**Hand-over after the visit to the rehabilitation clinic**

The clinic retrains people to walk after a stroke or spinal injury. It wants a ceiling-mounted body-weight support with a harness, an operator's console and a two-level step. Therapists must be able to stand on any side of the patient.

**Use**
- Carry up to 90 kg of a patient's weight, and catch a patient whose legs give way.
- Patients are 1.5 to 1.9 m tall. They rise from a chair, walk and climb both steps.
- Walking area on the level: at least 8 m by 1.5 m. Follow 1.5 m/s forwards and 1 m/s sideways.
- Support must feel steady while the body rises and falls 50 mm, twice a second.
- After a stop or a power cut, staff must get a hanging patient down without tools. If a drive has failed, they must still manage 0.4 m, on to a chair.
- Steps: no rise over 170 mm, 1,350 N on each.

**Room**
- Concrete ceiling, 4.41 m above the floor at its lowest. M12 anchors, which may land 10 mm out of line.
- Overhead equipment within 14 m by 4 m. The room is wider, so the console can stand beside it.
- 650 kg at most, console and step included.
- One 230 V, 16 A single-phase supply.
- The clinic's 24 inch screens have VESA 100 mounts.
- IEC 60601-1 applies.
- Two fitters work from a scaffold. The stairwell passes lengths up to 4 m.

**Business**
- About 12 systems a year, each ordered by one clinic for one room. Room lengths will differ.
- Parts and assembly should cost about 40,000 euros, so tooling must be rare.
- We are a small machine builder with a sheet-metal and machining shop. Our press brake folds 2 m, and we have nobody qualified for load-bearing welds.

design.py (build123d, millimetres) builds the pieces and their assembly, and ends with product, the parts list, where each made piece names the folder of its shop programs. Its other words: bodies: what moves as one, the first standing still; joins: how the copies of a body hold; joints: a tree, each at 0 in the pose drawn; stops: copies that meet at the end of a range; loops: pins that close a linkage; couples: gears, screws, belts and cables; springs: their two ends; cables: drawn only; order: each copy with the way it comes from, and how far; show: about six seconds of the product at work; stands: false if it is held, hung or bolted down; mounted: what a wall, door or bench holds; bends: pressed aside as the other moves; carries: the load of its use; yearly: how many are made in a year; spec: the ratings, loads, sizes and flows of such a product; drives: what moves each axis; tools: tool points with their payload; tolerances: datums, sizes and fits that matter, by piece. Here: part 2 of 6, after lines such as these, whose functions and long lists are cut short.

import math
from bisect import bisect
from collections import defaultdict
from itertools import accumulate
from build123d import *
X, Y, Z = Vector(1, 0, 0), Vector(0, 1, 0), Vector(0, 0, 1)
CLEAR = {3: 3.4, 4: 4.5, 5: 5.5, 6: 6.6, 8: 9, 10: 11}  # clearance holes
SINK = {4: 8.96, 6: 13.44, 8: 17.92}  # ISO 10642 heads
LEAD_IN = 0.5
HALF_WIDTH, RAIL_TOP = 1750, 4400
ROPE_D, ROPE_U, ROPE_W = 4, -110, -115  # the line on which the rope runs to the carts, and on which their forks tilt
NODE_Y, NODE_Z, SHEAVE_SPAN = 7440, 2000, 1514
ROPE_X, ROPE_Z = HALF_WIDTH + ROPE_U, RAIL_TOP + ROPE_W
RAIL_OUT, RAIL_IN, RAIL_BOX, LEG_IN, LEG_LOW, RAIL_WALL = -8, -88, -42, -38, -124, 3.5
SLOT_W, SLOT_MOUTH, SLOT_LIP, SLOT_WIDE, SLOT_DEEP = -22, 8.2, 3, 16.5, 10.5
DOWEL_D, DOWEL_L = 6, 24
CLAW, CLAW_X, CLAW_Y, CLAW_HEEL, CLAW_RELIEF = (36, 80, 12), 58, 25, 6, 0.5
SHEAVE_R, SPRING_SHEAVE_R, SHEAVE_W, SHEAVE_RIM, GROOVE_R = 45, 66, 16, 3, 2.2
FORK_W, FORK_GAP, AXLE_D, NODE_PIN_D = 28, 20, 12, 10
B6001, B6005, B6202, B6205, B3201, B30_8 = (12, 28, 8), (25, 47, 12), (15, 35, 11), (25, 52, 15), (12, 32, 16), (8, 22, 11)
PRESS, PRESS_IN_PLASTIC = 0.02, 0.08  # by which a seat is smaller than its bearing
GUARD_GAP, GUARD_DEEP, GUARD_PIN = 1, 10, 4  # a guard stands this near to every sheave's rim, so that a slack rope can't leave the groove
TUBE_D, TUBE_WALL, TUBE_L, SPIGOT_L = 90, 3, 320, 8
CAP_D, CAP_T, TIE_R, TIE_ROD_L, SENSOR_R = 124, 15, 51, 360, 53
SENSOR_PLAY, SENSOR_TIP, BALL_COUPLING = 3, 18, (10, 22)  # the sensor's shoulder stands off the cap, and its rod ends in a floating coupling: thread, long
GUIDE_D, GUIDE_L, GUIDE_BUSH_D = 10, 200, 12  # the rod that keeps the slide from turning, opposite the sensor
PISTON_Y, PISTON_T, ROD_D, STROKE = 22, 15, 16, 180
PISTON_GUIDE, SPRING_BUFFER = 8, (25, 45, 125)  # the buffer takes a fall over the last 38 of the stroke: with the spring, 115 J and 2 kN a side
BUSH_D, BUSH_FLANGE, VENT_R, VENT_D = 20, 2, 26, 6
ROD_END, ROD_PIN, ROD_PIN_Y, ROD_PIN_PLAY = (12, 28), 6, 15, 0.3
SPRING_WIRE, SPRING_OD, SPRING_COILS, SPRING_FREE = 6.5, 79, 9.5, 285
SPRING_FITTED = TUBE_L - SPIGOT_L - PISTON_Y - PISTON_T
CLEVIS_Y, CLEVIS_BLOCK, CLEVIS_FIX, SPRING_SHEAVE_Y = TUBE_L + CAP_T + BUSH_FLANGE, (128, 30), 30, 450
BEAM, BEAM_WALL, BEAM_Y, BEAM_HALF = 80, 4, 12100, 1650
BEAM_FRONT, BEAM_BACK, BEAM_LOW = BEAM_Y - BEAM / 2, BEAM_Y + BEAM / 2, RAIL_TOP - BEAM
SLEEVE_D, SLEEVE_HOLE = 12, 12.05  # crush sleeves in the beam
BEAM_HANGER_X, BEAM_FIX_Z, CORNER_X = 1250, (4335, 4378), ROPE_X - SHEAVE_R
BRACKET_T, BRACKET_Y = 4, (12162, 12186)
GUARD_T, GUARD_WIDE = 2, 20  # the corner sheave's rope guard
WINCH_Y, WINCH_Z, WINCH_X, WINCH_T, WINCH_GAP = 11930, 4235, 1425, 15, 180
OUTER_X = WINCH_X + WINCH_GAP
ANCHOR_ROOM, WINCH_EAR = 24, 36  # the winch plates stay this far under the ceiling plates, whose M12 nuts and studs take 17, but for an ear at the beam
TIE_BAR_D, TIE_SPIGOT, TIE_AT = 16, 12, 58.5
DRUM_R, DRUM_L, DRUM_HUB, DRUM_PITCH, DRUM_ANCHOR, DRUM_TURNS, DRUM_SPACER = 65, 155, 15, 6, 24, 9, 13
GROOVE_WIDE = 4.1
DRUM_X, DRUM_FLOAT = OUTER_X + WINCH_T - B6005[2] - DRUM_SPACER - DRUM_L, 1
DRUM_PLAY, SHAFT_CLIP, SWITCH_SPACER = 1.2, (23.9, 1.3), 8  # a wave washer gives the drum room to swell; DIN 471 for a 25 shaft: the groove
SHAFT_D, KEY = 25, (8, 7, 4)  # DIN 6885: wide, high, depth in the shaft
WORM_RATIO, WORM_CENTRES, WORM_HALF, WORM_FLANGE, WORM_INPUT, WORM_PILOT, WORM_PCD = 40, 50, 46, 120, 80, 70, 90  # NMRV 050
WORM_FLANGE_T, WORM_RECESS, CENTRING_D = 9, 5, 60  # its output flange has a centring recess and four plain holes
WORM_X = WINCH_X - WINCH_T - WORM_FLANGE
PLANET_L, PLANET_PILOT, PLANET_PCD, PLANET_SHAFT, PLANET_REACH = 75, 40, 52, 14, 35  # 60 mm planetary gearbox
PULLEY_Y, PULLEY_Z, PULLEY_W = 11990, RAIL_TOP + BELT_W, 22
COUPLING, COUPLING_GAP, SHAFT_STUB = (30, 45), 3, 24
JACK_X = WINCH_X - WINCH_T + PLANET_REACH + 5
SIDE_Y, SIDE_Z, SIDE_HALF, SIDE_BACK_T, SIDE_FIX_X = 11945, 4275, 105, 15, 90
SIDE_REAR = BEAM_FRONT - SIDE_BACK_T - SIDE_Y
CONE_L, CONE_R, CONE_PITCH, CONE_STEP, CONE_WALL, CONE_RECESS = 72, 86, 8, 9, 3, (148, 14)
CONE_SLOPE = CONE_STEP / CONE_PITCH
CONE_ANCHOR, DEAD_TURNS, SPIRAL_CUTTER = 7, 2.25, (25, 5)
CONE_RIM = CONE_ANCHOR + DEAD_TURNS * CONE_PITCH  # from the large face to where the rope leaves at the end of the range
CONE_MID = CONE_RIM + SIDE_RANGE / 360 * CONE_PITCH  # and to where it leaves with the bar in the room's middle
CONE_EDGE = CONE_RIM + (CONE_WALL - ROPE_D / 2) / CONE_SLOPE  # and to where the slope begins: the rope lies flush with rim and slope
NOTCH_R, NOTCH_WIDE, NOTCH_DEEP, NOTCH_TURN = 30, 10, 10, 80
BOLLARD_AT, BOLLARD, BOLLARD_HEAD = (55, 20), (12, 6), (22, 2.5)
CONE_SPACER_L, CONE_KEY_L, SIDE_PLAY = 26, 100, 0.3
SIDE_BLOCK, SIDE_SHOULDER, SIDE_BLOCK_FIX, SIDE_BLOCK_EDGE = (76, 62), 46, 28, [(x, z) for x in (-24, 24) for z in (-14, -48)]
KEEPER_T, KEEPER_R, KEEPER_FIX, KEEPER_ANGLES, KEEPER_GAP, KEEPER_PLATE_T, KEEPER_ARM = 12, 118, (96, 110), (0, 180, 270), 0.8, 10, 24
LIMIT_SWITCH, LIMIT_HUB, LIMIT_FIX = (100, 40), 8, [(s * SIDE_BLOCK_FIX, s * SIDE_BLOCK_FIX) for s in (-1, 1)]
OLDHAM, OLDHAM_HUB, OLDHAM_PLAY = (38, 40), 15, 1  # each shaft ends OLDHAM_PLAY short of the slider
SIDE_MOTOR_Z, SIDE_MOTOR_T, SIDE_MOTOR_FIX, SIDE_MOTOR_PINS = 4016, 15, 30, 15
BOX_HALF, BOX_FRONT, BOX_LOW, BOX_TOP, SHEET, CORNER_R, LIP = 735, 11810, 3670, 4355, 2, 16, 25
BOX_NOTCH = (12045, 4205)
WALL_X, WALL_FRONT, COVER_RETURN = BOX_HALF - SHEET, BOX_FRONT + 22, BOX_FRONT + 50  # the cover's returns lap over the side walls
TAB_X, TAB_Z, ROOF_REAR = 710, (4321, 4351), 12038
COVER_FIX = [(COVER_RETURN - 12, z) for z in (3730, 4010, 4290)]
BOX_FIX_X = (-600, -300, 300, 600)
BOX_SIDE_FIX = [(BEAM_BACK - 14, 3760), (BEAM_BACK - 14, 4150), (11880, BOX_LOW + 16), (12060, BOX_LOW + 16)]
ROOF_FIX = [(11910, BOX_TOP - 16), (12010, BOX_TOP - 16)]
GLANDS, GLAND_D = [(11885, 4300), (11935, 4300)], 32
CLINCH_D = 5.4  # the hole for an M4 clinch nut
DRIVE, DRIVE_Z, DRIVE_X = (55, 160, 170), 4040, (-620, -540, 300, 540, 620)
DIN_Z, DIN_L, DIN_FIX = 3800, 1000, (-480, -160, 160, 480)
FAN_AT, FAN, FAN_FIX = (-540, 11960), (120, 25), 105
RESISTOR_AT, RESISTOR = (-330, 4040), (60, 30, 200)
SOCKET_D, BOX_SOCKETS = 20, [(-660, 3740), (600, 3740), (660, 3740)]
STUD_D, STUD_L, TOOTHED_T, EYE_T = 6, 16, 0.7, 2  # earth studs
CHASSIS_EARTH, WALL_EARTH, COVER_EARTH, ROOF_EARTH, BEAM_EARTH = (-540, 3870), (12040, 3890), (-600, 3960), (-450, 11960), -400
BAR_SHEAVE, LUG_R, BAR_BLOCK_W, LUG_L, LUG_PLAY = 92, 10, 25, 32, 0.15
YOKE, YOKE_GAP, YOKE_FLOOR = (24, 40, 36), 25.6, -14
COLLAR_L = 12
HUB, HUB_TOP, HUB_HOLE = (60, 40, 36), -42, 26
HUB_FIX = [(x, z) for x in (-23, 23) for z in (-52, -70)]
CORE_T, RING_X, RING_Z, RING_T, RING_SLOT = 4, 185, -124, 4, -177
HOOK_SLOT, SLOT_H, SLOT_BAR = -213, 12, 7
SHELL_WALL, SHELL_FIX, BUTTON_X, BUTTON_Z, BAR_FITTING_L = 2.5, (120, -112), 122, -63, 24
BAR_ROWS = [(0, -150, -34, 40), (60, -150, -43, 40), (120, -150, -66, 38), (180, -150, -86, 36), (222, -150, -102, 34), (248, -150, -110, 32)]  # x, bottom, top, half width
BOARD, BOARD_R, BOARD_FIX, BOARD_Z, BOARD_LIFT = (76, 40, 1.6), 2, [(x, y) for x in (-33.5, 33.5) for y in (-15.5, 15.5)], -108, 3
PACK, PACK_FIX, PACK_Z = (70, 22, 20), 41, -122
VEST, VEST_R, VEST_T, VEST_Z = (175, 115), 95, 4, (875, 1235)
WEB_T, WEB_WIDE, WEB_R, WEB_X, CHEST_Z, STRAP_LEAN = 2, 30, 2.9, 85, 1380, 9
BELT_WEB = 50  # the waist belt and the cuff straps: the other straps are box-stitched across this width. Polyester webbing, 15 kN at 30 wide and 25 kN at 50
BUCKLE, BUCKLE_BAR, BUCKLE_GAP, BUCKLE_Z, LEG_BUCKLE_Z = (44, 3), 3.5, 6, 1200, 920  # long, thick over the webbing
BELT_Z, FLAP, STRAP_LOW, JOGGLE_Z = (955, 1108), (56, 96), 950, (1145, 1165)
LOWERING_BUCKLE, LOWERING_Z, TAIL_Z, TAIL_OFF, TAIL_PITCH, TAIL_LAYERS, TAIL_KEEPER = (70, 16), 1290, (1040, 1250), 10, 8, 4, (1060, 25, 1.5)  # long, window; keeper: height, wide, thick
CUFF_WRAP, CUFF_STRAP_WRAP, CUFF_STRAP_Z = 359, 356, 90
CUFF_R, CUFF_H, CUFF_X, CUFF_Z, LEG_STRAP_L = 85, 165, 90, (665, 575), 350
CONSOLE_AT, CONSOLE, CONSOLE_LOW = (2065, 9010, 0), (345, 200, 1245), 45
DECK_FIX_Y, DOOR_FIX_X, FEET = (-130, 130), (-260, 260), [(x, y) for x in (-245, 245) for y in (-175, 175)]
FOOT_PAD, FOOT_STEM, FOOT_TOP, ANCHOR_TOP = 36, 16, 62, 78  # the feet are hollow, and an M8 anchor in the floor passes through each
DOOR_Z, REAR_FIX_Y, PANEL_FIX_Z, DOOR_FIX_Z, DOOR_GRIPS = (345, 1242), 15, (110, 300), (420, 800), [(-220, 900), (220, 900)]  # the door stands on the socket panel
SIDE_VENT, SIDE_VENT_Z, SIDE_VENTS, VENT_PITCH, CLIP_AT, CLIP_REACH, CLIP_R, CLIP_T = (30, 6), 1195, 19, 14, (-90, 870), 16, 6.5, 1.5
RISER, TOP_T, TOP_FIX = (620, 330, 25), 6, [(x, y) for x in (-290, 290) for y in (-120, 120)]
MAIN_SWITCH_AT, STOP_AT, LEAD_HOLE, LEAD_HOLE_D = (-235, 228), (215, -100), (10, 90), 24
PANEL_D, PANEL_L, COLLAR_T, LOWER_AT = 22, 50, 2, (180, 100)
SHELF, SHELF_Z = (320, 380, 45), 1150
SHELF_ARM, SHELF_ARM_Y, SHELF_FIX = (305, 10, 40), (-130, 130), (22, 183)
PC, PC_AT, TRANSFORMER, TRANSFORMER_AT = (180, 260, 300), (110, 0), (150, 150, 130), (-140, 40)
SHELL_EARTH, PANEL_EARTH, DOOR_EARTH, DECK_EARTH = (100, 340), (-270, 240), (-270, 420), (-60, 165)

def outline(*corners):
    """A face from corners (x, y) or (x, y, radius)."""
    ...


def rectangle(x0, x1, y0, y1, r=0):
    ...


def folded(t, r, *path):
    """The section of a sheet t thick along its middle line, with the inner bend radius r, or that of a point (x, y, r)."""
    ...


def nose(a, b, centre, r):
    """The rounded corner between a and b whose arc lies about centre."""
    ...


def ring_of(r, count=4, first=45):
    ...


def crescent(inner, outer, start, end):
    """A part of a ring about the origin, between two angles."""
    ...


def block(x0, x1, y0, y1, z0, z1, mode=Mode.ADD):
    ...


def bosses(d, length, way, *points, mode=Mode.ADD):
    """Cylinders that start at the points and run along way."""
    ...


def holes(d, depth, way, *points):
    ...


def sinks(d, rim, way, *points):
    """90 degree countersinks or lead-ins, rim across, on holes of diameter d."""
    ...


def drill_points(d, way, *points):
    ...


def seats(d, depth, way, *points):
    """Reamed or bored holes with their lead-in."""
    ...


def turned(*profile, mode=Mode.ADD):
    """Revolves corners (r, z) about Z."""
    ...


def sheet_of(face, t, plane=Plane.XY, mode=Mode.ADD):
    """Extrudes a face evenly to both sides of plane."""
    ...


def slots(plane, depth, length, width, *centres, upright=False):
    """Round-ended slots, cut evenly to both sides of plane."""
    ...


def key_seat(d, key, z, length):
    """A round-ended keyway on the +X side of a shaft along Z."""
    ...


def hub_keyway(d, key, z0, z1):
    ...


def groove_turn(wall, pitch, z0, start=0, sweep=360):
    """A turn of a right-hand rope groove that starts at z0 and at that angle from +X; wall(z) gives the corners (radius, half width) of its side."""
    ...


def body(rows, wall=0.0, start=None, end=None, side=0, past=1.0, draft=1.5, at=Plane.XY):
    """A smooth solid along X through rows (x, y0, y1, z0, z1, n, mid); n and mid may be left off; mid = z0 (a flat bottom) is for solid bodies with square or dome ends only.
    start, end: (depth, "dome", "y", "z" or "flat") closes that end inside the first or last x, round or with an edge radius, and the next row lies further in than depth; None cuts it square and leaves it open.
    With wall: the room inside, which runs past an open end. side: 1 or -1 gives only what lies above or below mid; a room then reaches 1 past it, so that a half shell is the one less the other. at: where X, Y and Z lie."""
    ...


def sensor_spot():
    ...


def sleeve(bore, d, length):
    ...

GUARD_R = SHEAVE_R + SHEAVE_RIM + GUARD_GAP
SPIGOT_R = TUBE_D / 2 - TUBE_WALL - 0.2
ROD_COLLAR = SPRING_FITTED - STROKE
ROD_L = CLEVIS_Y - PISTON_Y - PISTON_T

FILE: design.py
def make_spring_cap():
    r, (a, b) = BUSH_D / 2, sensor_spot()
    with BuildPart() as p:
        turned((r, -SPIGOT_L), (SPIGOT_R - 1, -SPIGOT_L), (SPIGOT_R, 1 - SPIGOT_L), (SPIGOT_R, 0), (CAP_D / 2, 0), (CAP_D / 2, CAP_T - 1), (CAP_D / 2 - 1, CAP_T), (r + LEAD_IN, CAP_T), (r, CAP_T - LEAD_IN))
        holes(CLEAR[6], CAP_T, -Z, *[(x, y, CAP_T) for x, y in ring_of(TIE_R)])
        holes(8.2, CAP_T, -Z, (a, -b, CAP_T), (-a, -b, CAP_T))  # the sensor's nose floats here, for either hand
        seats(GUIDE_BUSH_D, CAP_T, -Z, (a, b, CAP_T), (-a, b, CAP_T))
    return p.part


def make_spring_piston():
    r, guide, top = SPIGOT_R - 0.1, SPRING_OD / 2 - SPRING_WIRE - 0.75, PISTON_T + PISTON_GUIDE
    with BuildPart() as p:
        turned((CLEAR[10] / 2, 0), (r - 1, 0), (r, 1), (r, PISTON_T), (guide, PISTON_T), (guide, top - 1), (guide - 1, top), (13.05, top), (13.05, PISTON_T), (CLEAR[10] / 2, PISTON_T))
        holes(VENT_D, top, Z, *[(x, y, 0) for x, y in ring_of(VENT_R)])  # vents, so that air doesn't damp the spring
    return p.part


def make_spring_rod():
    """Its collar guides the buffer, and ends the stroke on the cap. Its plain end is pinned in the clevis block."""
    r, end, tip = ROD_D / 2 - 0.025, ROD_END[0] / 2 - 0.02, ROD_L + ROD_END[1]
    with BuildPart() as p:
        turned((0, 0), (13 - LEAD_IN, 0), (13, LEAD_IN), (13, ROD_COLLAR), (r, ROD_COLLAR), (r, ROD_L - LEAD_IN), (r - LEAD_IN, ROD_L), (end, ROD_L), (end, tip - LEAD_IN), (end - LEAD_IN, tip), (0, tip))
        holes(10, 26, Z, (0, 0, 0))
        holes(ROD_PIN + ROD_PIN_PLAY, ROD_D, X, (-ROD_D / 2, 0, ROD_L + ROD_PIN_Y))
    return p.part


def make_guide_rod():
    """Takes the coil's wind-up and a hand's twist: 1 N m at full stroke bends it by 40 MPa. Its screw is tightened with the rod in its bush."""
    with BuildPart() as p:
        shaft((GUIDE_D, -GUIDE_L), (GUIDE_D, 0), taps=(None, (5, 16)))
    return p.part


def make_series_spring():
    return sleeve(SPRING_OD - 2 * SPRING_WIRE, SPRING_OD, SPRING_FITTED)


def make_clevis_block():
    w, l = CLEVIS_BLOCK
    with BuildPart() as p:
        block(-w / 2, w / 2, 0, l, -FORK_GAP / 2, FORK_GAP / 2)
        seats(ROD_END[0], l, Y, (0, 0, 0))
        holes(BALL_COUPLING[0], l, Y, (SENSOR_R, 0, 0))
        holes(CLEAR[5], l, Y, (-SENSOR_R, 0, 0))
        holes(ROD_PIN, FORK_GAP, Z, (0, ROD_PIN_Y, -FORK_GAP / 2))
        holes(6, FORK_GAP, Z, *[(s * CLEVIS_FIX, l / 2, -FORK_GAP / 2) for s in (-1, 1)])
    return p.part


SPRING_GUARD_R = SPRING_SHEAVE_R + SHEAVE_RIM + GUARD_GAP
SPRING_GUARD_FIX = [ring_of(SPRING_GUARD_R + GUARD_DEEP / 2, 1, 270 + a)[0] for a in (-22, 22)]


def make_clevis_cheek():
    """It also shuts the rod's cross pin in; its rear corners clear the tie rods' nuts."""
    t, reach, half = (FORK_W - FORK_GAP) / 2, SPRING_SHEAVE_Y - CLEVIS_Y, CLEVIS_BLOCK[0] / 2
    side = [(CLEVIS_FIX + 7, 0, 2), (CLEVIS_FIX + 12, 7, 3), (half, 7, 2), (half, CLEVIS_BLOCK[1] - 10, 6)]
    other = [(-x, y, r) for x, y, r in side[::-1]]
    with BuildPart() as p:
        sheet_of(outline(*side, nose(side[-1], other[0], (0, reach), 14), *other), t)
        holes(AXLE_D, t, Z, (0, reach, -t / 2))
        holes(CLEAR[6], t, Z, *[(s * CLEVIS_FIX, CLEVIS_BLOCK[1] / 2, -t / 2) for s in (-1, 1)])
        holes(CLEAR[4], t, Z, *[(x, reach + y, -t / 2) for x, y in SPRING_GUARD_FIX])
    return p.part


def make_spring_guard():
    """About the sheave's axis; it covers 160 of the rope's 180 degrees."""
    with BuildPart() as p:
        sheet_of(crescent(SPRING_GUARD_R, SPRING_GUARD_R + GUARD_DEEP, 190, 350), FORK_GAP)
        holes(CLEAR[4], FORK_GAP, Z, *[(x, y, -FORK_GAP / 2) for x, y in SPRING_GUARD_FIX])
    return p.part


# ---------------------------------------------------------------- drive end

WINCH_PLATE_X = (WINCH_X - WINCH_T / 2, OUTER_X + WINCH_T / 2)
TIE_SPOTS = [(-TIE_AT, -TIE_AT), (TIE_AT, -TIE_AT)]
PULLEY_SPOT = (PULLEY_Y - WINCH_Y, PULLEY_Z - WINCH_Z)
TAB_BOLTS = [(s * TAB_X, BEAM_FIX_Z[0]) for s in (-1, 1)]
BOX_BOLTS = [(x, BEAM_FIX_Z[1]) for x in BOX_FIX_X] + TAB_BOLTS


def beam_bolts():
    """The ways that the bolts through the beam point, each with the places where they enter it."""
    h = BEAM / 2
    across = [(s * x, z) for s in (-1, 1) for x in (*WINCH_PLATE_X, SIDE_FIX_X) for z in BEAM_FIX_Z] + BOX_BOLTS
    return [(-Y, [Vector(x, h, z - BEAM_LOW - h) for x, z in across]), (-Z, [Vector(s * CORNER_X, 0, h) for s in (-1, 1)]),
            (Z, [Vector(s * BEAM_HANGER_X + a * CLAW_X, b * CLAW_Y, -h) for s in (-1, 1) for a in (-1, 1) for b in (-1, 1)])]


def make_beam_sleeve():
    """Reaches through one wall and stands on the other, so that its bolt doesn't crush the beam. It is bonded to both with epoxy, which cures with a 9 mm mandrel through sleeve and far hole."""
    return sleeve(CLEAR[8], SLEEVE_D, BEAM - BEAM_WALL)


def make_cross_beam():
    with BuildPart() as p:
        with BuildSketch(Plane.YZ):
            RectangleRounded(BEAM, BEAM, BEAM_WALL)
            Rectangle(BEAM - 2 * BEAM_WALL, BEAM - 2 * BEAM_WALL, mode=Mode.SUBTRACT)
        extrude(amount=BEAM_HALF, both=True)
        for way, spots in beam_bolts():
            holes(CLEAR[8], BEAM, way, *spots)
            holes(SLEEVE_HOLE, BEAM_WALL, way, *spots)
        holes(STUD_D, BEAM_WALL, Z, (BEAM_EARTH, 0, -BEAM / 2))
    return p.part


BRACKET_Z = sum(BEAM_FIX_Z) / 2


def make_beam_bracket():
    """Ties the beam's back to the rail stub; the origin is their corner."""
    t, half, bolt = BRACKET_T, 35, WINCH_PLATE_X[1] - HALF_WIDTH - RAIL_IN
    with BuildPart() as p:
        sheet_of(folded(t, t + 1, (bolt - 14, t / 2), (-t / 2, t / 2), (-t / 2, BRACKET_Y[1] - BEAM_BACK + 12)), 2 * half)
        holes(CLEAR[8], t, Y, *[(bolt, 0, z - BRACKET_Z) for z in BEAM_FIX_Z])
        holes(CLEAR[6], t, -X, *[(0, y - BEAM_BACK, s * (RAIL_TOP + SLOT_W - BRACKET_Z)) for y in BRACKET_Y for s in (-1, 1)])
    return p.part


def make_corner_post():
    r, half, top = AXLE_D / 2 - 0.005, B6001[2] / 2, BEAM_LOW - GUARD_T - ROPE_Z
    with BuildPart() as p:
        turned((0, 0.2 - half), (r - LEAD_IN, 0.2 - half), (r, 0.2 + LEAD_IN - half), (r, half), (8, half), (8, SHEAVE_W / 2 + 2), (15, SHEAVE_W / 2 + 9), (15, top), (0, top))
        holes(8, 20, -Z, (0, 0, top))
        holes(6, 13, Z, (0, 0, 0.2 - half))
    return p.part


def make_corner_guard():
    """Two fingers that keep a slack rope on the corner sheave; z = 0 bears on the beam."""
    t, r, low = GUARD_T, GUARD_R + GUARD_T / 2, ROPE_Z - SHEAVE_W / 2 - BEAM_LOW
    with BuildPart() as p:
        extrude(rectangle(-20, 20, -20, 20, 6), -t)
        for plane in (Plane.XZ, Plane.YZ):
            sheet_of(folded(t, t, (0, -t / 2), (r, -t / 2), (r, low)), GUARD_WIDE, plane)
        holes(CLEAR[8], t, -Z, (0, 0, 0))
    return p.part


def winch_plate(drum_bore, pulley_bore):
    """About the drum's axis: x toward the beam, y up."""
    side, back, top, step = TIE_AT + 14, BEAM_FRONT - WINCH_Y, RAIL_TOP - 10 - WINCH_Z, PULLEY_SPOT[1] - 37
    low, ear = RAIL_TOP - ANCHOR_ROOM - WINCH_Z, back - WINCH_EAR
    with BuildPart() as p:
        sheet_of(outline((-side, -side, 14), (side, -side, 14), (side, step, 6), (back, step, 6), (back, top), (ear, top, 6), (ear - top + low, low, 8), (PULLEY_SPOT[0] - 30, low, 14), (-side, 50, 30)), WINCH_T)
        for d, spots in ((drum_bore, [(0, 0)]), (pulley_bore, [PULLEY_SPOT]), (TIE_SPIGOT, TIE_SPOTS)):
            holes(d, WINCH_T, -Z, *[(x, y, WINCH_T / 2) for x, y in spots])
        holes(8, 26, -X, *[(back, z - WINCH_Z, 0) for z in BEAM_FIX_Z])
    return p.part


def make_gearbox_plate():
    with BuildPart() as p:
        add(winch_plate(CENTRING_D, PLANET_PILOT))
        holes(CLEAR[10], WINCH_T, -Z, *[(x, y, WINCH_T / 2) for x, y in ring_of(WORM_PCD / 2)])
        holes(CLEAR[5], WINCH_T, -Z, *[(PULLEY_SPOT[0] + x, PULLEY_SPOT[1] + y, WINCH_T / 2) for x, y in ring_of(PLANET_PCD / 2)])
    return p.part


def make_centring_ring():
    """Sets the gearbox's recess in line with the plate's bore; z = 0 bears on the plate."""
    bore, small, large, deep = CENTRING_D / 2 - 4, CENTRING_D / 2 - 0.02, WORM_PILOT / 2 - 0.02, WORM_RECESS - 0.2
    with BuildPart() as p:
        turned((bore, -deep), (large - LEAD_IN, -deep), (large, LEAD_IN - deep), (large, 0), (small, 0), (small, 8 - LEAD_IN), (small - LEAD_IN, 8), (bore, 8))
    return p.part


BEARING_SHOULDERS = (B6005[1] - 5, B6202[1] - 4)


def bearing_plate(s):
    """Both seats open outward, toward Z * s. The gearbox locates the drum's shaft, so its bearing floats here; the pulley's is pressed to its shoulder."""
    face = s * WINCH_T / 2
    with BuildPart() as p:
        add(winch_plate(*BEARING_SHOULDERS))
        seats(B6005[1], B6005[2] + DRUM_FLOAT, Z * -s, (0, 0, face))
        seats(B6202[1] - PRESS, B6202[2], Z * -s, (*PULLEY_SPOT, face))
        holes(5, WINCH_T, Z * -s, *[(x, s * y, face) for x, y in LIMIT_FIX])
    return p.part


def make_right_bearing_plate():
    return bearing_plate(1)


def make_left_bearing_plate():
    return bearing_plate(-1)


def make_tie_bar():
    r, s, half = TIE_BAR_D / 2, TIE_SPIGOT / 2 - 0.02, WINCH_GAP / 2
    end = [(r, half), (s, half), (s, half + 12 - LEAD_IN), (s - LEAD_IN, half + 12), (0, half + 12)]
    with BuildPart() as p:
        turned(*end[::-1], *[(a, -z) for a, z in end])
        for way in (-1, 1):
            holes(8, 28, Z * -way, (0, 0, way * (half + 12)))
    return p.part


def make_pressure_roller():
    """Turns on a tie bar, less than 1 mm from the rope, and keeps slack turns in their groove."""
    return sleeve(TIE_BAR_D + 0.25, 30, WINCH_GAP - 1)


def drum_profile():
    r, top = SHAFT_D / 2, DRUM_R + ROPE_D / 2
    return [(r + LEAD_IN, 0), (39, 0), (40, 1), (40, DRUM_HUB), (top, DRUM_HUB), (top, DRUM_L), (r + LEAD_IN, DRUM_L), (r, DRUM_L - LEAD_IN), (r, LEAD_IN)]


KNOT_R = 51


def make_main_drum():
    turn = groove_turn(lambda z: [(DRUM_R + h, GROOVE_WIDE / 2) for h in (-ROPE_D / 2, ROPE_D)], DRUM_PITCH, 0)
    with BuildPart() as p:
        turned(*drum_profile())
        add([turn.moved(Pos(0, 0, k * DRUM_PITCH)) for k in range(DRUM_HUB // DRUM_PITCH, DRUM_L // DRUM_PITCH + 2)], mode=Mode.SUBTRACT)
        hub_keyway(SHAFT_D, KEY, 0, DRUM_L)
        holes(14, 18, Z, (KNOT_R, 0, DRUM_HUB))  # pocket for the rope's knot
        drill_points(14, Z, (KNOT_R, 0, DRUM_HUB + 18))
        holes(ROPE_D, DRUM_R + 3 - KNOT_R, -X, (DRUM_R + 3, 0, DRUM_ANCHOR))
    return p.part


def shaft(*steps, taps):
    """A shaft along Z from steps (d, end), the first of which gives its start; its ends are chamfered, and tapped (d, depth) where given."""
    profile, z = [(0, steps[0][1]), (steps[0][0] / 2 - LEAD_IN, steps[0][1]), (steps[0][0] / 2, steps[0][1] + LEAD_IN)], None
    for (d, z), after in zip(steps[1:], [*steps[2:], None]):
        profile += [(d / 2, z), (after[0] / 2, z)] if after else [(d / 2, z - LEAD_IN), (d / 2 - LEAD_IN, z), (0, z)]
    turned(*profile)
    for tap, way, at in zip(taps, (Z, -Z), (steps[0][1], z)):
        if tap:
            holes(*tap, way, (0, 0, at))


SEAT_25 = SHAFT_D - 0.01
DRUM_KEYS = [(WORM_X, 50), (DRUM_X + DRUM_L / 2, 100)]


SHAFT_CLIP_Z = OUTER_X + WINCH_T - WORM_X
DRUM_STUB = (SHAFT_CLIP_Z + 4, SHAFT_CLIP_Z + SWITCH_SPACER + LIMIT_SWITCH[1] + LIMIT_HUB)


def make_drum_shaft():
    """z is the distance from the room's middle, less WORM_X. Its outer stub turns the hoist's limit switch."""
    groove, wide = SHAFT_CLIP
    with BuildPart() as p:
        shaft((SEAT_25, 0.5 - WORM_HALF), (SEAT_25, WORM_HALF), (30, DRUM_X - WORM_X), (SEAT_25, DRUM_STUB[0] - LEAD_IN), (PLANET_SHAFT - 0.01, DRUM_STUB[1]), taps=((8, 24), None))
        turned((SEAT_25 / 2, DRUM_STUB[0] - LEAD_IN), (SEAT_25 / 2 - LEAD_IN, DRUM_STUB[0]), (0, DRUM_STUB[0]), (0, DRUM_STUB[0] - LEAD_IN))
        turned((groove / 2, SHAFT_CLIP_Z), (SHAFT_D, SHAFT_CLIP_Z), (SHAFT_D, SHAFT_CLIP_Z + wide), (groove / 2, SHAFT_CLIP_Z + wide), mode=Mode.SUBTRACT)
        for x, length in DRUM_KEYS:
            key_seat(SHAFT_D, KEY, x - WORM_X, length)
    return p.part


def make_drum_spacer():
    return sleeve(SHAFT_D, 32, DRUM_SPACER - DRUM_PLAY)


def make_shaft_washer():
    return sleeve(CLEAR[8], 32, SHAFT_WASHER_T)


JACK_SEAT, JACK_END, PULLEY_KEY = OUTER_X + WINCH_T - B6202[2] - JACK_X, ROPE_X + PULLEY_W / 2 - JACK_X, (5, 5, 3)
PULLEY_KEY_Z, PULLEY_KEY_L = JACK_END - 16, 20


def make_pulley_shaft():
    with BuildPart() as p:
        shaft((PLANET_SHAFT - 0.01, 0), (PLANET_SHAFT - 0.01, SHAFT_STUB), (20, JACK_SEAT), (B6202[0] - 0.01, JACK_END - 0.5), taps=(None, (6, 16)))
        key_seat(B6202[0], PULLEY_KEY, PULLEY_KEY_Z, PULLEY_KEY_L)
    return p.part


# ---------------------------------------------------------------- variable-radius winch


def cone_radius(z):
    """Where the rope's middle lies, z from the cone's large face; the dead turns lie on one radius."""
    return CONE_R - ROPE_D / 2 - max(z - CONE_RIM, 0) * CONE_SLOPE


def cone_angle(z):
    """Where round the cone its groove passes z; from the middle of its range the rope leaves over the keyway."""
    return 360 * (z - CONE_MID) / CONE_PITCH


def cone_profile():
    r, (wide, deep) = SHAFT_D / 2, CONE_RECESS
    return [(wide / 2, 0), (CONE_R, 0), (CONE_R, CONE_EDGE), (cone_radius(CONE_L) + CONE_WALL, CONE_L), (r + LEAD_IN, CONE_L), (r, CONE_L - LEAD_IN), (r, deep + LEAD_IN), (r + LEAD_IN, deep), (wide / 2, deep)]


def spiral_wall(z):
    """The groove opens a little outward, as the disc cutter leaves it"""
    floor, (d, width) = cone_radius(z) - ROPE_D / 2, SPIRAL_CUTTER
    reach = lambda h: math.sqrt(h * (d - h) / (floor + h) / (floor + d / 2))
    return [(floor + h, width / 2 + CONE_PITCH * reach(h) / math.tau) for h in (0, 0.8, 3, 10)]


NOTCH_Y, NOTCH_PATH = cone_radius(CONE_ANCHOR) - NOTCH_R, NOTCH_R - ROPE_D / 2 + NOTCH_WIDE / 2


def make_spiral_cone():
    """Two of them, small end to small end, give the mirrored spirals: the rope that pulls harder lies on the smaller radius, and both leave within 2 degrees of their grooves.
    The rope's end curves through the notch into the open recess, where its eye lies on a bollard."""
    first = int(CONE_ANCHOR + DEAD_TURNS % 1 * CONE_PITCH)
    with BuildPart() as p:
        turned(*cone_profile())
        add(groove_turn(spiral_wall, CONE_PITCH, CONE_ANCHOR, cone_angle(CONE_ANCHOR), int(DEAD_TURNS % 1 * 360)), mode=Mode.SUBTRACT)
        for z in range(first, CONE_L + CONE_PITCH // 2, CONE_PITCH):
            add(groove_turn(spiral_wall, CONE_PITCH, z, cone_angle(z)), mode=Mode.SUBTRACT)
        extrude(Pos(0, NOTCH_Y) * crescent(NOTCH_PATH - NOTCH_WIDE / 2, NOTCH_PATH + NOTCH_WIDE / 2, 90 - NOTCH_TURN, 90), NOTCH_DEEP, mode=Mode.SUBTRACT)
        holes(NOTCH_WIDE, NOTCH_DEEP, Z, (0, NOTCH_Y + NOTCH_PATH, 0))
        hub_keyway(SHAFT_D, KEY, 0, CONE_L)
        holes(6, 21, Z, (*BOLLARD_AT, CONE_RECESS[1]))
    return p.part


def make_rope_bollard():
    (d, h), (head, t) = BOLLARD, BOLLARD_HEAD
    with BuildPart() as p:
        turned((CLEAR[6] / 2, 0), (d / 2, 0), (d / 2, h), (head / 2, h), (head / 2, h + t), (CLEAR[6] / 2, h + t))
    return p.part


# Heights from the cones' waist
CONE_HUB = CONE_L - CONE_RECESS[1]
SIDE_BEARINGS = [-CONE_HUB - k * (CONE_SPACER_L + B6205[2]) for k in (2, 1)]
SIDE_BLOCK_TOP = SIDE_BEARINGS[1] + B6205[2] + SIDE_PLAY
KEEPER_FOOT = SIDE_BLOCK_TOP + KEEPER_PLATE_T
OLDHAM_Z = PLANET_REACH + OLDHAM_PLAY - OLDHAM_HUB  # from the gearbox's face
SIDE_COLLAR, SIDE_SHAFT_END = SIDE_BEARINGS[0] - 5, SIDE_MOTOR_Z + OLDHAM_Z + OLDHAM[1] - OLDHAM_HUB + OLDHAM_PLAY - SIDE_Z
SIDE_BLOCK_PINS = [(x, -SIDE_BLOCK[1] / 2) for x, _ in SIDE_BLOCK_EDGE[::2]]
SIDE_BLOCK_SPOTS = [(a * SIDE_BLOCK_FIX, b * SIDE_BLOCK_FIX) for a in (-1, 1) for b in (-1, 1)]


def make_cone_shaft():
    with BuildPart() as p:
        shaft((PLANET_SHAFT - 0.01, SIDE_SHAFT_END), (PLANET_SHAFT - 0.01, SIDE_COLLAR), (30, SIDE_BEARINGS[0]), (SEAT_25, CONE_HUB - 0.5), taps=(None, (8, 24)))
        key_seat(SHAFT_D, KEY, 0, CONE_KEY_L)
    return p.part


def make_cone_spacer():
    return sleeve(SHAFT_D, 32, CONE_SPACER_L)


def dowel_holes(way, *points):
    holes(DOWEL_D, DOWEL_L / 2 + 3, way, *points)
    drill_points(DOWEL_D, way, *[Vector(p) + way * (DOWEL_L / 2 + 3) for p in points])


def make_bearing_block():
    """z = 0 is its top. One H7 bore holds both bearings: the lower stands on the shoulder, the upper floats under the keeper plate."""
    w, h = SIDE_BLOCK
    with BuildPart() as p:
        extrude(outline((-w / 2, SIDE_REAR), (-w / 2, -w / 2, 10), (w / 2, -w / 2, 10), (w / 2, SIDE_REAR)), -h)
        holes(SIDE_SHOULDER, h, -Z, (0, 0, 0))
        seats(B6205[1], SIDE_BLOCK_TOP - SIDE_BEARINGS[0], -Z, (0, 0, 0))
        holes(6, 20, -Z, *[(x, y, 0) for x, y in SIDE_BLOCK_SPOTS])
        holes(5, 14, Z, *[(x, y, -h) for x, y in LIMIT_FIX])
        holes(8, 22, -Y, *[(x, SIDE_REAR, z) for x, z in SIDE_BLOCK_EDGE])
        dowel_holes(-Y, *[(x, SIDE_REAR, z) for x, z in SIDE_BLOCK_PINS])
    return p.part


def keeper_spots():
    return [(r * math.cos(math.radians(a)), r * math.sin(math.radians(a))) for a in KEEPER_ANGLES for r in KEEPER_FIX]


def make_keeper_plate():
    """Caps the bearing block. Between its three arms a hand reaches the lower cone's bollard."""
    pad, arm, t = SIDE_BLOCK[0] / 2, KEEPER_ARM / 2, KEEPER_PLATE_T
    side = [(arm, -KEEPER_R, 3), (arm, -pad, 6), (pad, -pad, 10), (pad, -arm, 6), (KEEPER_R, -arm, 3), (KEEPER_R, arm, 3), (pad, arm, 6), (pad, pad, 10)]
    with BuildPart() as p:
        extrude(outline(*side, *[(-x, y, r) for x, y, r in side[::-1]]), t)
        holes(SIDE_SHOULDER, t, Z, (0, 0, 0))
        holes(CLEAR[5], t, Z, *[(x, y, 0) for x, y in keeper_spots()])
        holes(CLEAR[6], t, Z, *[(x, y, 0) for x, y in SIDE_BLOCK_SPOTS])
        sinks(CLEAR[6], SINK[6], -Z, *[(x, y, t) for x, y in SIDE_BLOCK_SPOTS])
    return p.part


def make_rope_keeper():
    """Follows both cones less than 1 mm from the rope."""
    rim, waist = CONE_R + KEEPER_GAP, 3
    slope = [(rim, CONE_L - CONE_EDGE - KEEPER_GAP * math.tan(math.atan(CONE_SLOPE) / 2)), (cone_radius(CONE_L - waist) + CONE_WALL + KEEPER_GAP * math.hypot(1, CONE_SLOPE), waist)]
    with BuildPart() as p:
        sheet_of(outline((KEEPER_R, KEEPER_FOOT), (KEEPER_R, CONE_L, 10), (rim, CONE_L), *slope, *[(r, -z) for r, z in slope[::-1]], (rim, KEEPER_FOOT)), KEEPER_T, Plane.XZ)
        holes(5, 20, Z, *[(r, 0, KEEPER_FOOT) for r in KEEPER_FIX])
    return p.part


def spine_spots():
    """(x, z) of the screws that hold the bearing block and the motor plate."""
    return [(x, SIDE_BLOCK_TOP + z) for x, z in SIDE_BLOCK_EDGE] + [(s * SIDE_MOTOR_FIX, SIDE_MOTOR_Z + SIDE_MOTOR_T / 2 - SIDE_Z) for s in (-1, 1)]


def spine_pins():
    """(x, z) of the dowels that keep the bearing block, and those that keep the motor plate, in line."""
    return [(x, SIDE_BLOCK_TOP + z) for x, z in SIDE_BLOCK_PINS], [(s * SIDE_MOTOR_PINS, SIDE_MOTOR_Z + SIDE_MOTOR_T / 2 - SIDE_Z) for s in (-1, 1)]

def make_winch_spine():
    low, top = SIDE_MOTOR_Z - 10 - SIDE_Z, RAIL_TOP - 5 - SIDE_Z
    side = [(45, low, 10), (SIDE_HALF, 0, 10), (SIDE_HALF, top, 6)]
    with BuildPart() as p:
        extrude(Plane.XZ * outline(*side, *[(-x, z, r) for x, z, r in side[::-1]]), SIDE_BACK_T)
        holes(CLEAR[8], SIDE_BACK_T, -Y, *[(x, 0, z) for x, z in spine_spots()])
        holes(DOWEL_D, SIDE_BACK_T, -Y, *[(x, 0, z) for pair in spine_pins() for x, z in pair])
        holes(8, SIDE_BACK_T, -Y, *[(s * SIDE_FIX_X, 0, z - SIDE_Z) for s in (-1, 1) for z in BEAM_FIX_Z])
    return p.part


def make_side_motor_plate():
    with BuildPart() as p:
        extrude(outline((-45, SIDE_REAR), (-45, -40, 20), (45, -40, 20), (45, SIDE_REAR)), SIDE_MOTOR_T)
        seats(PLANET_PILOT, SIDE_MOTOR_T, Z, (0, 0, 0))
        holes(CLEAR[5], SIDE_MOTOR_T, Z, *[(x, y, 0) for x, y in ring_of(PLANET_PCD / 2)])
        holes(8, 22, -Y, *[(s * SIDE_MOTOR_FIX, SIDE_REAR, SIDE_MOTOR_T / 2) for s in (-1, 1)])
        dowel_holes(-Y, *[(s * SIDE_MOTOR_PINS, SIDE_REAR, SIDE_MOTOR_T / 2) for s in (-1, 1)])
    return p.part


# ---------------------------------------------------------------- overhead enclosure: x from the room's middle, y from the beam's back, z from its floor


def in_box(y, z):
    return y - BEAM_BACK, z - BOX_LOW


def fan_spots():
    return [(FAN_AT[0] + a * FAN_FIX / 2, FAN_AT[1] + b * FAN_FIX / 2) for a in (-1, 1) for b in (-1, 1)]


def device_spots():
    """(x, z) of the clinch nuts in the chassis' back."""
    tall = [(x, DRIVE_Z, DRIVE[2]) for x in DRIVE_X] + [(*RESISTOR_AT, RESISTOR[2])]
    return [(x, z + s * (h / 2 + 8)) for x, z, h in tall for s in (-1, 1)] + [(x, DIN_Z) for x in DIN_FIX]


FLANGE_X, TRAY_FRONT = WALL_X - 1.5 * SHEET, BOX_FRONT + SHEET + 0.5 - BEAM_BACK
TRAY_HALF = FLANGE_X - 1.5 * SHEET


def make_enclosure_chassis():
    """Back and floor. With the side walls, which hang from the beam's front, it makes a stiff box."""
    t, side, half, front = SHEET, FLANGE_X, TRAY_HALF, TRAY_FRONT
    with BuildPart() as p:
        sheet_of(folded(t, t, (t / 2, RAIL_TOP - 4 - BOX_LOW), (t / 2, t / 2), (front + 2 * t, t / 2)), 2 * half, Plane.YZ)
        sheet_of(folded(t, t, (front + 3 * t, t / 2), (front + t / 2, t / 2), (front + t / 2, LIP + t)), 2 * (half - 20), Plane.YZ)
        extrude(Plane.XY.offset(50) * folded(t, t, (-side, -LIP), (-side, t / 2), (side, t / 2), (side, -LIP)), BOX_NOTCH[1] - 10 - BOX_LOW - 50)
        extrude(Plane.XZ.offset(50) * folded(t, t, (-side, LIP + t), (-side, t / 2), (side, t / 2), (side, LIP + t)), -front - 90)
        for s in (-1, 1):
            extrude(outline((s * half, front), (s * half, front + 14), (s * (half - 14), front)), t, mode=Mode.SUBTRACT)
            holes(CLINCH_D, t, X * -s, *[(s * (side + t / 2), *in_box(y, z)) for y, z in BOX_SIDE_FIX])
        holes(CLEAR[8], t, Y, *[(x, *in_box(BEAM_BACK, z)) for x, z in BOX_BOLTS])
        holes(20, t, Y, *[(s * SIDE_FIX_X, *in_box(BEAM_BACK, z)) for s in (-1, 1) for z in BEAM_FIX_Z])
        holes(SOCKET_D + 0.4, t, Y, *[(x, *in_box(BEAM_BACK, z)) for x, z in BOX_SOCKETS])
        holes(CLINCH_D, t, Y, *[(x, *in_box(BEAM_BACK, z)) for x, z in device_spots()])
        holes(CLEAR[4], t, Z, *[(x, y - BEAM_BACK, 0) for x, y in fan_spots()])
        holes(STUD_D, t, Y, (CHASSIS_EARTH[0], *in_box(BEAM_BACK, CHASSIS_EARTH[1])))
        vents = [(x0 + 12 * k, FAN_AT[1] - BEAM_BACK) for x0 in (FAN_AT[0], FAN_AT[0] + 170, 430) for k in range(-5, 6) if x0 != FAN_AT[0] or abs(k) < 5]
        slots(Plane.XY, 2 * t, 90, 6, *vents, upright=True)
    return p.part


def side_wall(s):
    """The right (1) or left (-1) wall, which stays in place with the motors' cables. The beam and the ropes pass its notch, and its tab is bolted to the beam."""
    t, mid, (y, z), tab = SHEET, s * (WALL_X - SHEET / 2), in_box(*BOX_NOTCH), BEAM_FRONT - SHEET / 2 - BEAM_BACK
    front, top = in_box(WALL_FRONT, BOX_TOP)
    with BuildPart() as p:
        sheet_of(outline((front, 0), (t, 0), (t, z), (y, z, 8), (y, top), (front, top)), t, Plane.YZ.offset(mid))
        extrude(Plane.XY.offset(TAB_Z[0] - BOX_LOW) * folded(t, t, (mid, y), (mid, tab), (s * (TAB_X - 15), tab)), TAB_Z[1] - TAB_Z[0])
        holes(CLEAR[8], t, Y, (s * TAB_X, *in_box(BEAM_FRONT - t, BEAM_FIX_Z[0])))
        for d, spots in ((CLEAR[4], BOX_SIDE_FIX + ROOF_FIX), (CLINCH_D, COVER_FIX), (GLAND_D + 0.4, GLANDS), (STUD_D, [WALL_EARTH])):
            holes(d, t, X * -s, *[(s * WALL_X, *in_box(*spot)) for spot in spots])
        if s > 0:
            slots(Plane.YZ.offset(mid), 2 * t, 110, 6, *[(front + 90, 60 + 12 * k) for k in range(13)])
    return p.part


def make_right_wall():
    return side_wall(1)


def make_left_wall():
    return side_wall(-1)


def make_enclosure_cover():
    """Comes off by six screws; only its earth lead goes to it."""
    t, side, front, rear = SHEET, BOX_HALF - SHEET / 2, BOX_FRONT + SHEET / 2 - BEAM_BACK, COVER_RETURN - BEAM_BACK
    with BuildPart() as p:
        extrude(folded(t, CORNER_R, (-side, rear), (-side, front), (side, front), (side, rear)), BOX_TOP - BOX_LOW)
        for s in (-1, 1):
            holes(CLEAR[4], t, X * -s, *[(s * BOX_HALF, *in_box(*spot)) for spot in COVER_FIX])
        holes(STUD_D, t, Y, (COVER_EARTH[0], *in_box(BOX_FRONT, COVER_EARTH[1])))
    return p.part


def make_enclosure_roof():
    """Its flanges, down at the front and up at the back, keep its sag under 1 mm. It slides out forward, and bares the upper cone's bollard."""
    t, side, half, front, rear = SHEET, FLANGE_X, TRAY_HALF, TRAY_FRONT, ROOF_REAR - BEAM_BACK
    with BuildPart() as p:
        extrude(outline((-half, rear - 2 * t), (-half, front + 14), (10 - half, front + 2 * t), (half - 10, front + 2 * t), (half, front + 14), (half, rear - 2 * t)), -t)
        sheet_of(folded(t, t, (front + t / 2, -LIP - t), (front + t / 2, -t / 2), (rear - t / 2, -t / 2), (rear - t / 2, LIP)), 2 * (half - 20), Plane.YZ)
        extrude(Plane.XZ.offset(10 - rear) * folded(t, t, (-side, -LIP - t), (-side, -t / 2), (side, -t / 2), (side, -LIP - t)), rear - front - 60)
        for s in (-1, 1):
            holes(CLINCH_D, t, X * -s, *[(s * (side + t / 2), y - BEAM_BACK, z - BOX_TOP) for y, z in ROOF_FIX])
        holes(STUD_D, t, -Z, (ROOF_EARTH[0], ROOF_EARTH[1] - BEAM_BACK, 0))
    return p.part


# ---------------------------------------------------------------- sling bar


def make_bar_block():
    """z runs from the node pin toward the carts. The lug is half as wide, so that two blocks share the pin; the fork's floor keeps a slack rope in the groove."""
    w, g, top, floor = FORK_W / 2, FORK_GAP / 2, BAR_SHEAVE + 13, BAR_SHEAVE - GUARD_R
    side = [(LUG_R, -LUG_R, LUG_R), (LUG_R, LUG_L - 5, 7), (w, LUG_L + 4, 4), (w, top), (g, top), (g, floor, 3.5)]
    with BuildPart() as p:
        sheet_of(outline(*side, *[(-c[0], *c[1:]) for c in side[::-1]]), BAR_BLOCK_W, Plane.XZ)
        block(-w, w, -BAR_BLOCK_W / 2, LUG_PLAY, -LUG_R, LUG_L, Mode.SUBTRACT)
        holes(NODE_PIN_D, BAR_BLOCK_W, -Y, (0, BAR_BLOCK_W / 2, 0))
        seats(AXLE_D, FORK_W, -X, (w, 0, BAR_SHEAVE))
    return p.part


def make_node_yoke():
    w, l, low = YOKE
    with BuildPart() as p:
        sheet_of(outline((-w / 2, -low), (w / 2, -low), (w / 2, w / 2, w / 2), (-w / 2, w / 2, w / 2)), l, Plane.XZ)
        block(-w, w, -YOKE_GAP / 2, YOKE_GAP / 2, YOKE_FLOOR, w, Mode.SUBTRACT)
        seats(NODE_PIN_D, l, -Y, (0, l / 2, 0))
        holes(12, low + YOKE_FLOOR, Z, (0, 0, -low))
        holes(5, w / 2, -X, (w / 2, 0, 9 - low))  # the set screw that locks the swivel bolt
    return p.part


def make_swivel_collar():
    return sleeve(12.2, 18, COLLAR_L)


SWIVEL_Z = -YOKE[2] - COLLAR_L


def make_bar_hub():
    w, l, h = HUB
    with BuildPart() as p:
        block(-w / 2, w / 2, -l / 2, l / 2, HUB_TOP - h, HUB_TOP)
        holes(HUB_HOLE, h, -Z, (0, 0, HUB_TOP))
        seats(B3201[1] - PRESS, SWIVEL_Z - HUB_TOP + h, Z, (0, 0, HUB_TOP - h))
        for s in (-1, 1):
            holes(6, 16, Y * -s, *[(x, s * l / 2, z) for x, z in HUB_FIX])
    return p.part


def make_bar_core():
    side = [(36, HUB_TOP - 2, 8), (105, -90, 40), (200, RING_Z + 12, 8), (200, RING_Z - 15, 8)]
    with BuildPart() as p:
        sheet_of(outline(*side, *[(-x, z, r) for x, z, r in side[::-1]]), CORE_T, Plane.XZ)
        sheet_of(rectangle(-18, 18, -104, -82, 5), CORE_T, Plane.XZ, Mode.SUBTRACT)  # clears the antenna, and passes the leads
        both = lambda x, z: [(-x, z), (x, z)]
        for d, spots in ((CLEAR[6], HUB_FIX), (8.5, both(RING_X, RING_Z)), (4, both(*SHELL_FIX)), (3, [(x, BOARD_Z + y) for x, y in BOARD_FIX]), (CLEAR[3], both(PACK_FIX, PACK_Z)), (20, both(70, -104))):
            holes(d, CORE_T, Y, *[(x, -CORE_T / 2, z) for x, z in spots])
    return p.part


def make_ring_spacer():
    return sleeve(8.2, 14, (HUB[1] - RING_T) / 2)


def make_strap_ring():
    slot, half = RING_SLOT - RING_Z, WEB_WIDE / 2 + 1.5
    side = [(10, 10, 10), (10, slot + 26, 5), (half + 6, slot + SLOT_H + 5, 5), (half + 6, slot - SLOT_BAR, 5)]
    with BuildPart() as p:
        sheet_of(outline(*side, *[(-x, z, r) for x, z, r in side[::-1]]), RING_T, Plane.XZ)
        sheet_of(rectangle(-half, half, slot, slot + SLOT_H, 1), RING_T, Plane.XZ, Mode.SUBTRACT)
        holes(8.5, RING_T, Y, (0, -RING_T / 2, 0))
    return p.part


# The shell lies slanted in its own axes, as it does in the printer, whose room is shorter than the bar.
SHELL_PLANE = Plane(origin=(0, 0, 0), x_dir=(1, 0, 1), z_dir=(0, -1, 0))


def make_bar_shell():
    """One of two equal halves; on SHELL_PLANE x runs along the bar, y up and z outward."""
    half = [(x, low, top, -w, w, 4, 0) for x, low, top, w in BAR_ROWS]
    rows, ends = [(-r[0], *r[1:]) for r in half[:0:-1]] + half, dict(start=(20, "dome"), end=(20, "dome"), side=1, draft=0, at=SHELL_PLANE)
    at, up, out, seat = lambda *p: SHELL_PLANE.from_local_coords(p), SHELL_PLANE.y_dir, SHELL_PLANE.z_dir, HUB[1] / 2 + CORE_T
    with BuildPart() as p:
        add(body(rows, **ends))
        add(body(rows, SHELL_WALL, **ends), mode=Mode.SUBTRACT)
        holes(YOKE[1] + 9, 20, -up, at(0, -25, 0))
        for s in (-1, 1):
            bosses(14, 12.5, out, at(s * SHELL_FIX[0], SHELL_FIX[1], seat))
            holes(CLEAR[4], 20, out, at(s * SHELL_FIX[0], SHELL_FIX[1], seat))
            holes(8.5, 20, out, at(s * SHELL_FIX[0], SHELL_FIX[1], seat + 6))
            extrude(SHELL_PLANE * rectangle(s * BUTTON_X - 12, s * BUTTON_X + 12, BUTTON_Z - 12, BUTTON_Z), 11)
            holes(12.3, 30, -up, at(s * BUTTON_X, BUTTON_Z + 10, 0))
            holes(17, 10, up, at(s * BUTTON_X, BUTTON_Z, 0))
            extrude(SHELL_PLANE * rectangle(*sorted((s * (RING_X - 19), s * (RING_X + 11))), -160, -140), RING_T / 2 + 0.5, mode=Mode.SUBTRACT)
    return p.part


# ---------------------------------------------------------------- harness, about the vest's middle, which faces -y


def make_harness_vest():
    (a, b), t, (low, top), r = VEST, VEST_T, VEST_Z, VEST_R
    band = rectangle(t - a, a - t, t - b, b - t, r - t).outer_wire()
    side = [(0, low), (45, low, 60), (130, low + 55, 40), (a + 5, low + 25), (a + 5, 1140), (150, 1140, 30), (WEB_X + 17, top, 6), (WEB_X - 17, top, 6), (40, 1138, 30), (0, 1138)]
    shape = outline(*side[1:-1], *[(-c[0], *c[1:]) for c in side[-2:0:-1]])
    shape -= [rectangle(min(s * 70, s * 162), max(s * 70, s * 162), 1005, 1108, 25) for s in (-1, 1)]
    keep = Solid.extrude(Plane.XZ.offset(b + 5) * shape.face(), Y * (2 * b + 10)) - Solid.make_box(2, 20, 400, Plane(origin=(-1, b - 10, low - 10)))
    panels = [f for e in band.edges() for f in (Face.extrude(e.moved(Pos(0, 0, low - 5)), Z * (top - low + 10)) & keep).faces()]
    with BuildPart() as p:
        for f in panels:
            c = f.position_at(0.5, 0.5)
            add(Solid.thicken(f, t * math.copysign(1, f.normal_at(c).dot(Vector(c.X, c.Y, 0)))))
    return p.part


def make_vest_flap():
    """Hook-and-loop flap that keeps the vest's back shut while its belts are buckled."""
    with BuildPart() as p:
        extrude(Plane.XZ * rectangle(-FLAP[0] / 2, FLAP[0] / 2, -FLAP[1] / 2, FLAP[1] / 2, 12), -WEB_T)
    return p.part


def belt(wide):
    """Goes round the vest; its ends meet in the buckle at the back."""
    a, b = (half + WEB_T / 2 for half in VEST)
    with BuildPart() as p:
        extrude(folded(WEB_T, VEST_R, (-BUCKLE_GAP / 2, b), (-a, b), (-a, -b), (a, -b), (a, b), (BUCKLE_GAP / 2, b)), wide)
    return p.part


def make_vest_belt():
    return belt(WEB_WIDE)


def make_waist_belt():
    return belt(BELT_WEB)


def on_strap(height):
    """That height, measured from a strap ring's bolt along the leaning strap."""
    return (height - NODE_Z - RING_Z) / math.cos(math.radians(STRAP_LEAN))


STRAP_Y = VEST[1] + WEB_T / 2
TAIL_Y = [STRAP_Y + TAIL_OFF + k * TAIL_PITCH for k in range(TAIL_LAYERS)]


def over_belts(s):
    """A strap's way up the front (-1) or back (1), over both belts and on to the vest's peak."""
    return [(s * (STRAP_Y + WEB_T), on_strap(STRAP_LOW)), (s * (STRAP_Y + WEB_T), on_strap(JOGGLE_Z[0]), 20), (s * STRAP_Y, on_strap(JOGGLE_Z[1]), 20)]


def make_shoulder_strap():
    """Straight webbing. Sewn through both belts at the front, it runs freely through the snap hook, so that both legs pull alike, and down to the lowering buckle at the back.
    Its spare 900 lie folded below that, and end in a sewn stop: paid out, they let the patient down by 450."""
    crown, chest, leave = HOOK_SLOT - RING_Z - math.sqrt(WEB_R**2 - (RING_T / 2) ** 2), on_strap(CHEST_Z), on_strap(LOWERING_Z) + 2
    peak = nose((-STRAP_Y, chest), (STRAP_Y, chest), (0, crown), WEB_R + WEB_T / 2)[:2]
    folds = [(y, on_strap(TAIL_Z[k % 2]), WEB_T) for k in range(TAIL_LAYERS) for y in TAIL_Y[k:k + 2]]
    with BuildPart() as p:
        sheet_of(folded(WEB_T, WEB_R, *over_belts(-1), (-STRAP_Y, chest, 60), peak, (STRAP_Y, chest, 60), (STRAP_Y, leave), (TAIL_Y[0], leave), *folds), WEB_WIDE, Plane.YZ)
    return p.part


def make_anchor_strap():
    """Straight webbing. Sewn through both belts at the back, it carries the lowering buckle."""
    with BuildPart() as p:
        sheet_of(folded(WEB_T, WEB_R, *over_belts(1), (STRAP_Y, on_strap(LOWERING_Z) - 4)), WEB_WIDE, Plane.YZ)
    return p.part


def band(inner, t, height, wrap):
    """A ring whose ends meet on +X."""
    with BuildPart() as p:
        revolve(Plane.XZ.rotated((0, 0, 180 - wrap / 2)) * rectangle(inner, inner + t, 0, height), Axis.Z, wrap)
    return p.part


def make_thigh_cuff():
    return band(CUFF_R - VEST_T, VEST_T, CUFF_H, CUFF_WRAP)


def make_cuff_strap():
    """Draws the cuff tight, and carries the leg strap."""
    return band(CUFF_R, WEB_T, BELT_WEB, CUFF_STRAP_WRAP)


def make_leg_strap():
    with BuildPart() as p:
        extrude(Plane.YZ * rectangle(-WEB_WIDE / 2, WEB_WIDE / 2, 0, LEG_STRAP_L, 4), WEB_T)
    return p.part


# Sections of the patient: z, x, y, half width, half depth
TRUNK = [(845, 0, 0, 120, 80), (880, 0, 0, 160, 102), (950, 0, 0, 165, 106), (1030, 0, 0, 150, 101), (1110, 0, 0, 150, 111), (1200, 0, 0, 158, 108), (1300, 0, 0, 170, 105), (1390, 0, 0, 180, 90), (1450, 0, 5, 172, 66), (1490, 0, 8, 100, 52), (1515, 0, 5, 56, 52)]
HEAD = [(1480, 0, 0, 50, 48), (1525, 0, -20, 50, 54), (1560, 0, -45, 62, 80), (1610, 0, -55, 74, 94), (1660, 0, -58, 77, 96), (1705, 0, -58, 64, 80), (1730, 0, -58, 40, 50), (1740, 0, -58, 12, 15)]
ARM_ROWS = [(735, 300, -10, 8, 18), (780, 302, -10, 18, 42), (840, 298, -5, 20, 42), (890, 288, 0, 22, 28), (1000, 268, 5, 33, 38), (1100, 250, 15, 40, 44), (1180, 238, 15, 39, 44), (1290, 218, 10, 45, 52), (1390, 198, 5, 52, 56), (1440, 182, 5, 46, 48), (1468, 165, 5, 22, 26)]
FRONT_LEG = [(0, 80, -170, 44, 122), (25, 80, -168, 45, 120), (60, 80, -135, 38, 78), (110, 80, -105, 32, 40), (220, 82, -90, 40, 45), (360, 85, -65, 55, 60), (480, 88, -45, 52, 56), (580, 90, -20, 62, 64), (680, 90, -5, 72, 73), (780, 90, 0, 78, 79), (850, 88, 0, 76, 79), (900, 80, 0, 66, 70)]
BACK_LEG = [(0, -70, 150, 40, 45), (35, -70, 180, 42, 70), (90, -70, 225, 36, 66), (150, -72, 215, 32, 42), (250, -76, 165, 42, 48), (370, -82, 100, 55, 60), (480, -86, 42, 52, 56), (580, -90, 10, 62, 64), (680, -90, 2, 72, 73), (780, -90, 0, 78, 79), (850, -88, 0, 76, 79), (900, -80, 0, 66, 70)]


def make_mannequin():
    """The patient whom the harness holds"""
    with BuildPart() as p:
        for rows in (TRUNK, HEAD, ARM_ROWS, [(z, -x, *rest) for z, x, *rest in ARM_ROWS], FRONT_LEG, BACK_LEG):
            turned_on = [(z, y - b, y + b, -x - a, -x + a, 2, -x) for z, x, y, a, b in rows]
            add(body(turned_on, draft=0, at=Plane(origin=(0, 0, 0), x_dir=(0, 0, 1), z_dir=(-1, 0, 0))))
    return p.part


# ---------------------------------------------------------------- console

DECK_Z = (CONSOLE_LOW + 16, CONSOLE[2] - 16)
SHELF_ARM_Z = SHELF_Z - SHEET - SHELF_ARM[2] / 2


def vent_row(count, z):
    return [((k - (count - 1) / 2) * VENT_PITCH, z) for k in range(count)]


def make_console_shell():
    t, (a, b, h) = SHEET, CONSOLE
    with BuildPart() as p:
        extrude(Plane.XY.offset(CONSOLE_LOW) * folded(t, CORNER_R, (t / 2 - a, b), (t / 2 - a, t / 2 - b), (a - t / 2, t / 2 - b), (a - t / 2, b)), h - CONSOLE_LOW)
        holes(CLEAR[4], 2 * a, X, *[(-a, y, z) for y in DECK_FIX_Y for z in DECK_Z])
        for y in SHELF_ARM_Y:
            block(a - t, a, y - SHELF_ARM[1] / 2 - 0.4, y + SHELF_ARM[1] / 2 + 0.4, SHELF_ARM_Z - SHELF_ARM[2] / 2, SHELF_Z - SHEET + 0.8, Mode.SUBTRACT)
        holes(CLEAR[5], t, X, *[(-a, y, SHELF_ARM_Z) for y in SHELF_ARM_Y])
        holes(CLEAR[4], 2 * a, X, *[(-a, b - REAR_FIX_Y, z) for z in PANEL_FIX_Z + DOOR_FIX_Z])
        holes(STUD_D, t, X, (-a, *SHELL_EARTH))
        holes(CLEAR[6], t, -X, (a, *CLIP_AT))
        slots(Plane.YZ.offset(a), 2 * t, *SIDE_VENT, *vent_row(SIDE_VENTS, SIDE_VENT_Z), upright=True)
        holes(PANEL_D + 0.4, t, Y, (MAIN_SWITCH_AT[0], -b, MAIN_SWITCH_AT[1]))
    return p.part


def deck():
    """A tray with four flanges, open toward +Z."""
    t = SHEET
    a, b = CONSOLE[0] - 1.5 * t, CONSOLE[1] - 1.5 * t
    x, y, cut = a - 1.5 * t, b - 1.5 * t, 12
    with BuildPart() as p:
        extrude(outline((-x, cut - y), (cut - x, -y), (x - cut, -y), (x, cut - y), (x, y), (-x, y)), t)
        sheet_of(folded(t, t, (-a, LIP + t), (-a, t / 2), (a, t / 2), (a, LIP + t)), 2 * (y - 20), Plane.XZ)
        sheet_of(folded(t, t, (-b, LIP + t), (-b, t / 2), (b, t / 2), (b, LIP + t)), 2 * (x - 20), Plane.YZ)
        z = DECK_Z[0] - CONSOLE_LOW
        holes(CLINCH_D, 2 * a + t, X, *[(-a - t / 2, at, z) for at in DECK_FIX_Y])
        holes(CLINCH_D, t, -Y, *[(at, b + t / 2, z) for at in DOOR_FIX_X])
        holes(STUD_D, t, Z, (*DECK_EARTH, 0))
    return p.part


def foot_spots(size, at):
    """The four screws in the ears of a unit that stands on the console's floor."""
    return [(at[0] + a * (size[0] / 2 + 9), at[1] + b * (size[1] / 2 - 20)) for a in (-1, 1) for b in (-1, 1)]


def make_console_floor():
    with BuildPart() as p:
        add(deck())
        holes(FOOT_STEM + 1, SHEET, Z, *[(x, y, 0) for x, y in FEET])
        holes(CLINCH_D, SHEET, Z, *[(x, y, 0) for x, y in foot_spots(PC, PC_AT) + foot_spots(TRANSFORMER, TRANSFORMER_AT)])
    return p.part


def make_console_roof():
    """Fitted upside down, turned about y."""
    with BuildPart() as p:
        add(deck())
        holes(CLEAR[6], SHEET, Z, *[(x, y, 0) for x, y in TOP_FIX])
        holes(50, SHEET, Z, *[(-x, y, 0) for x, y in (STOP_AT, LOWER_AT, LEAD_HOLE)])
    return p.part
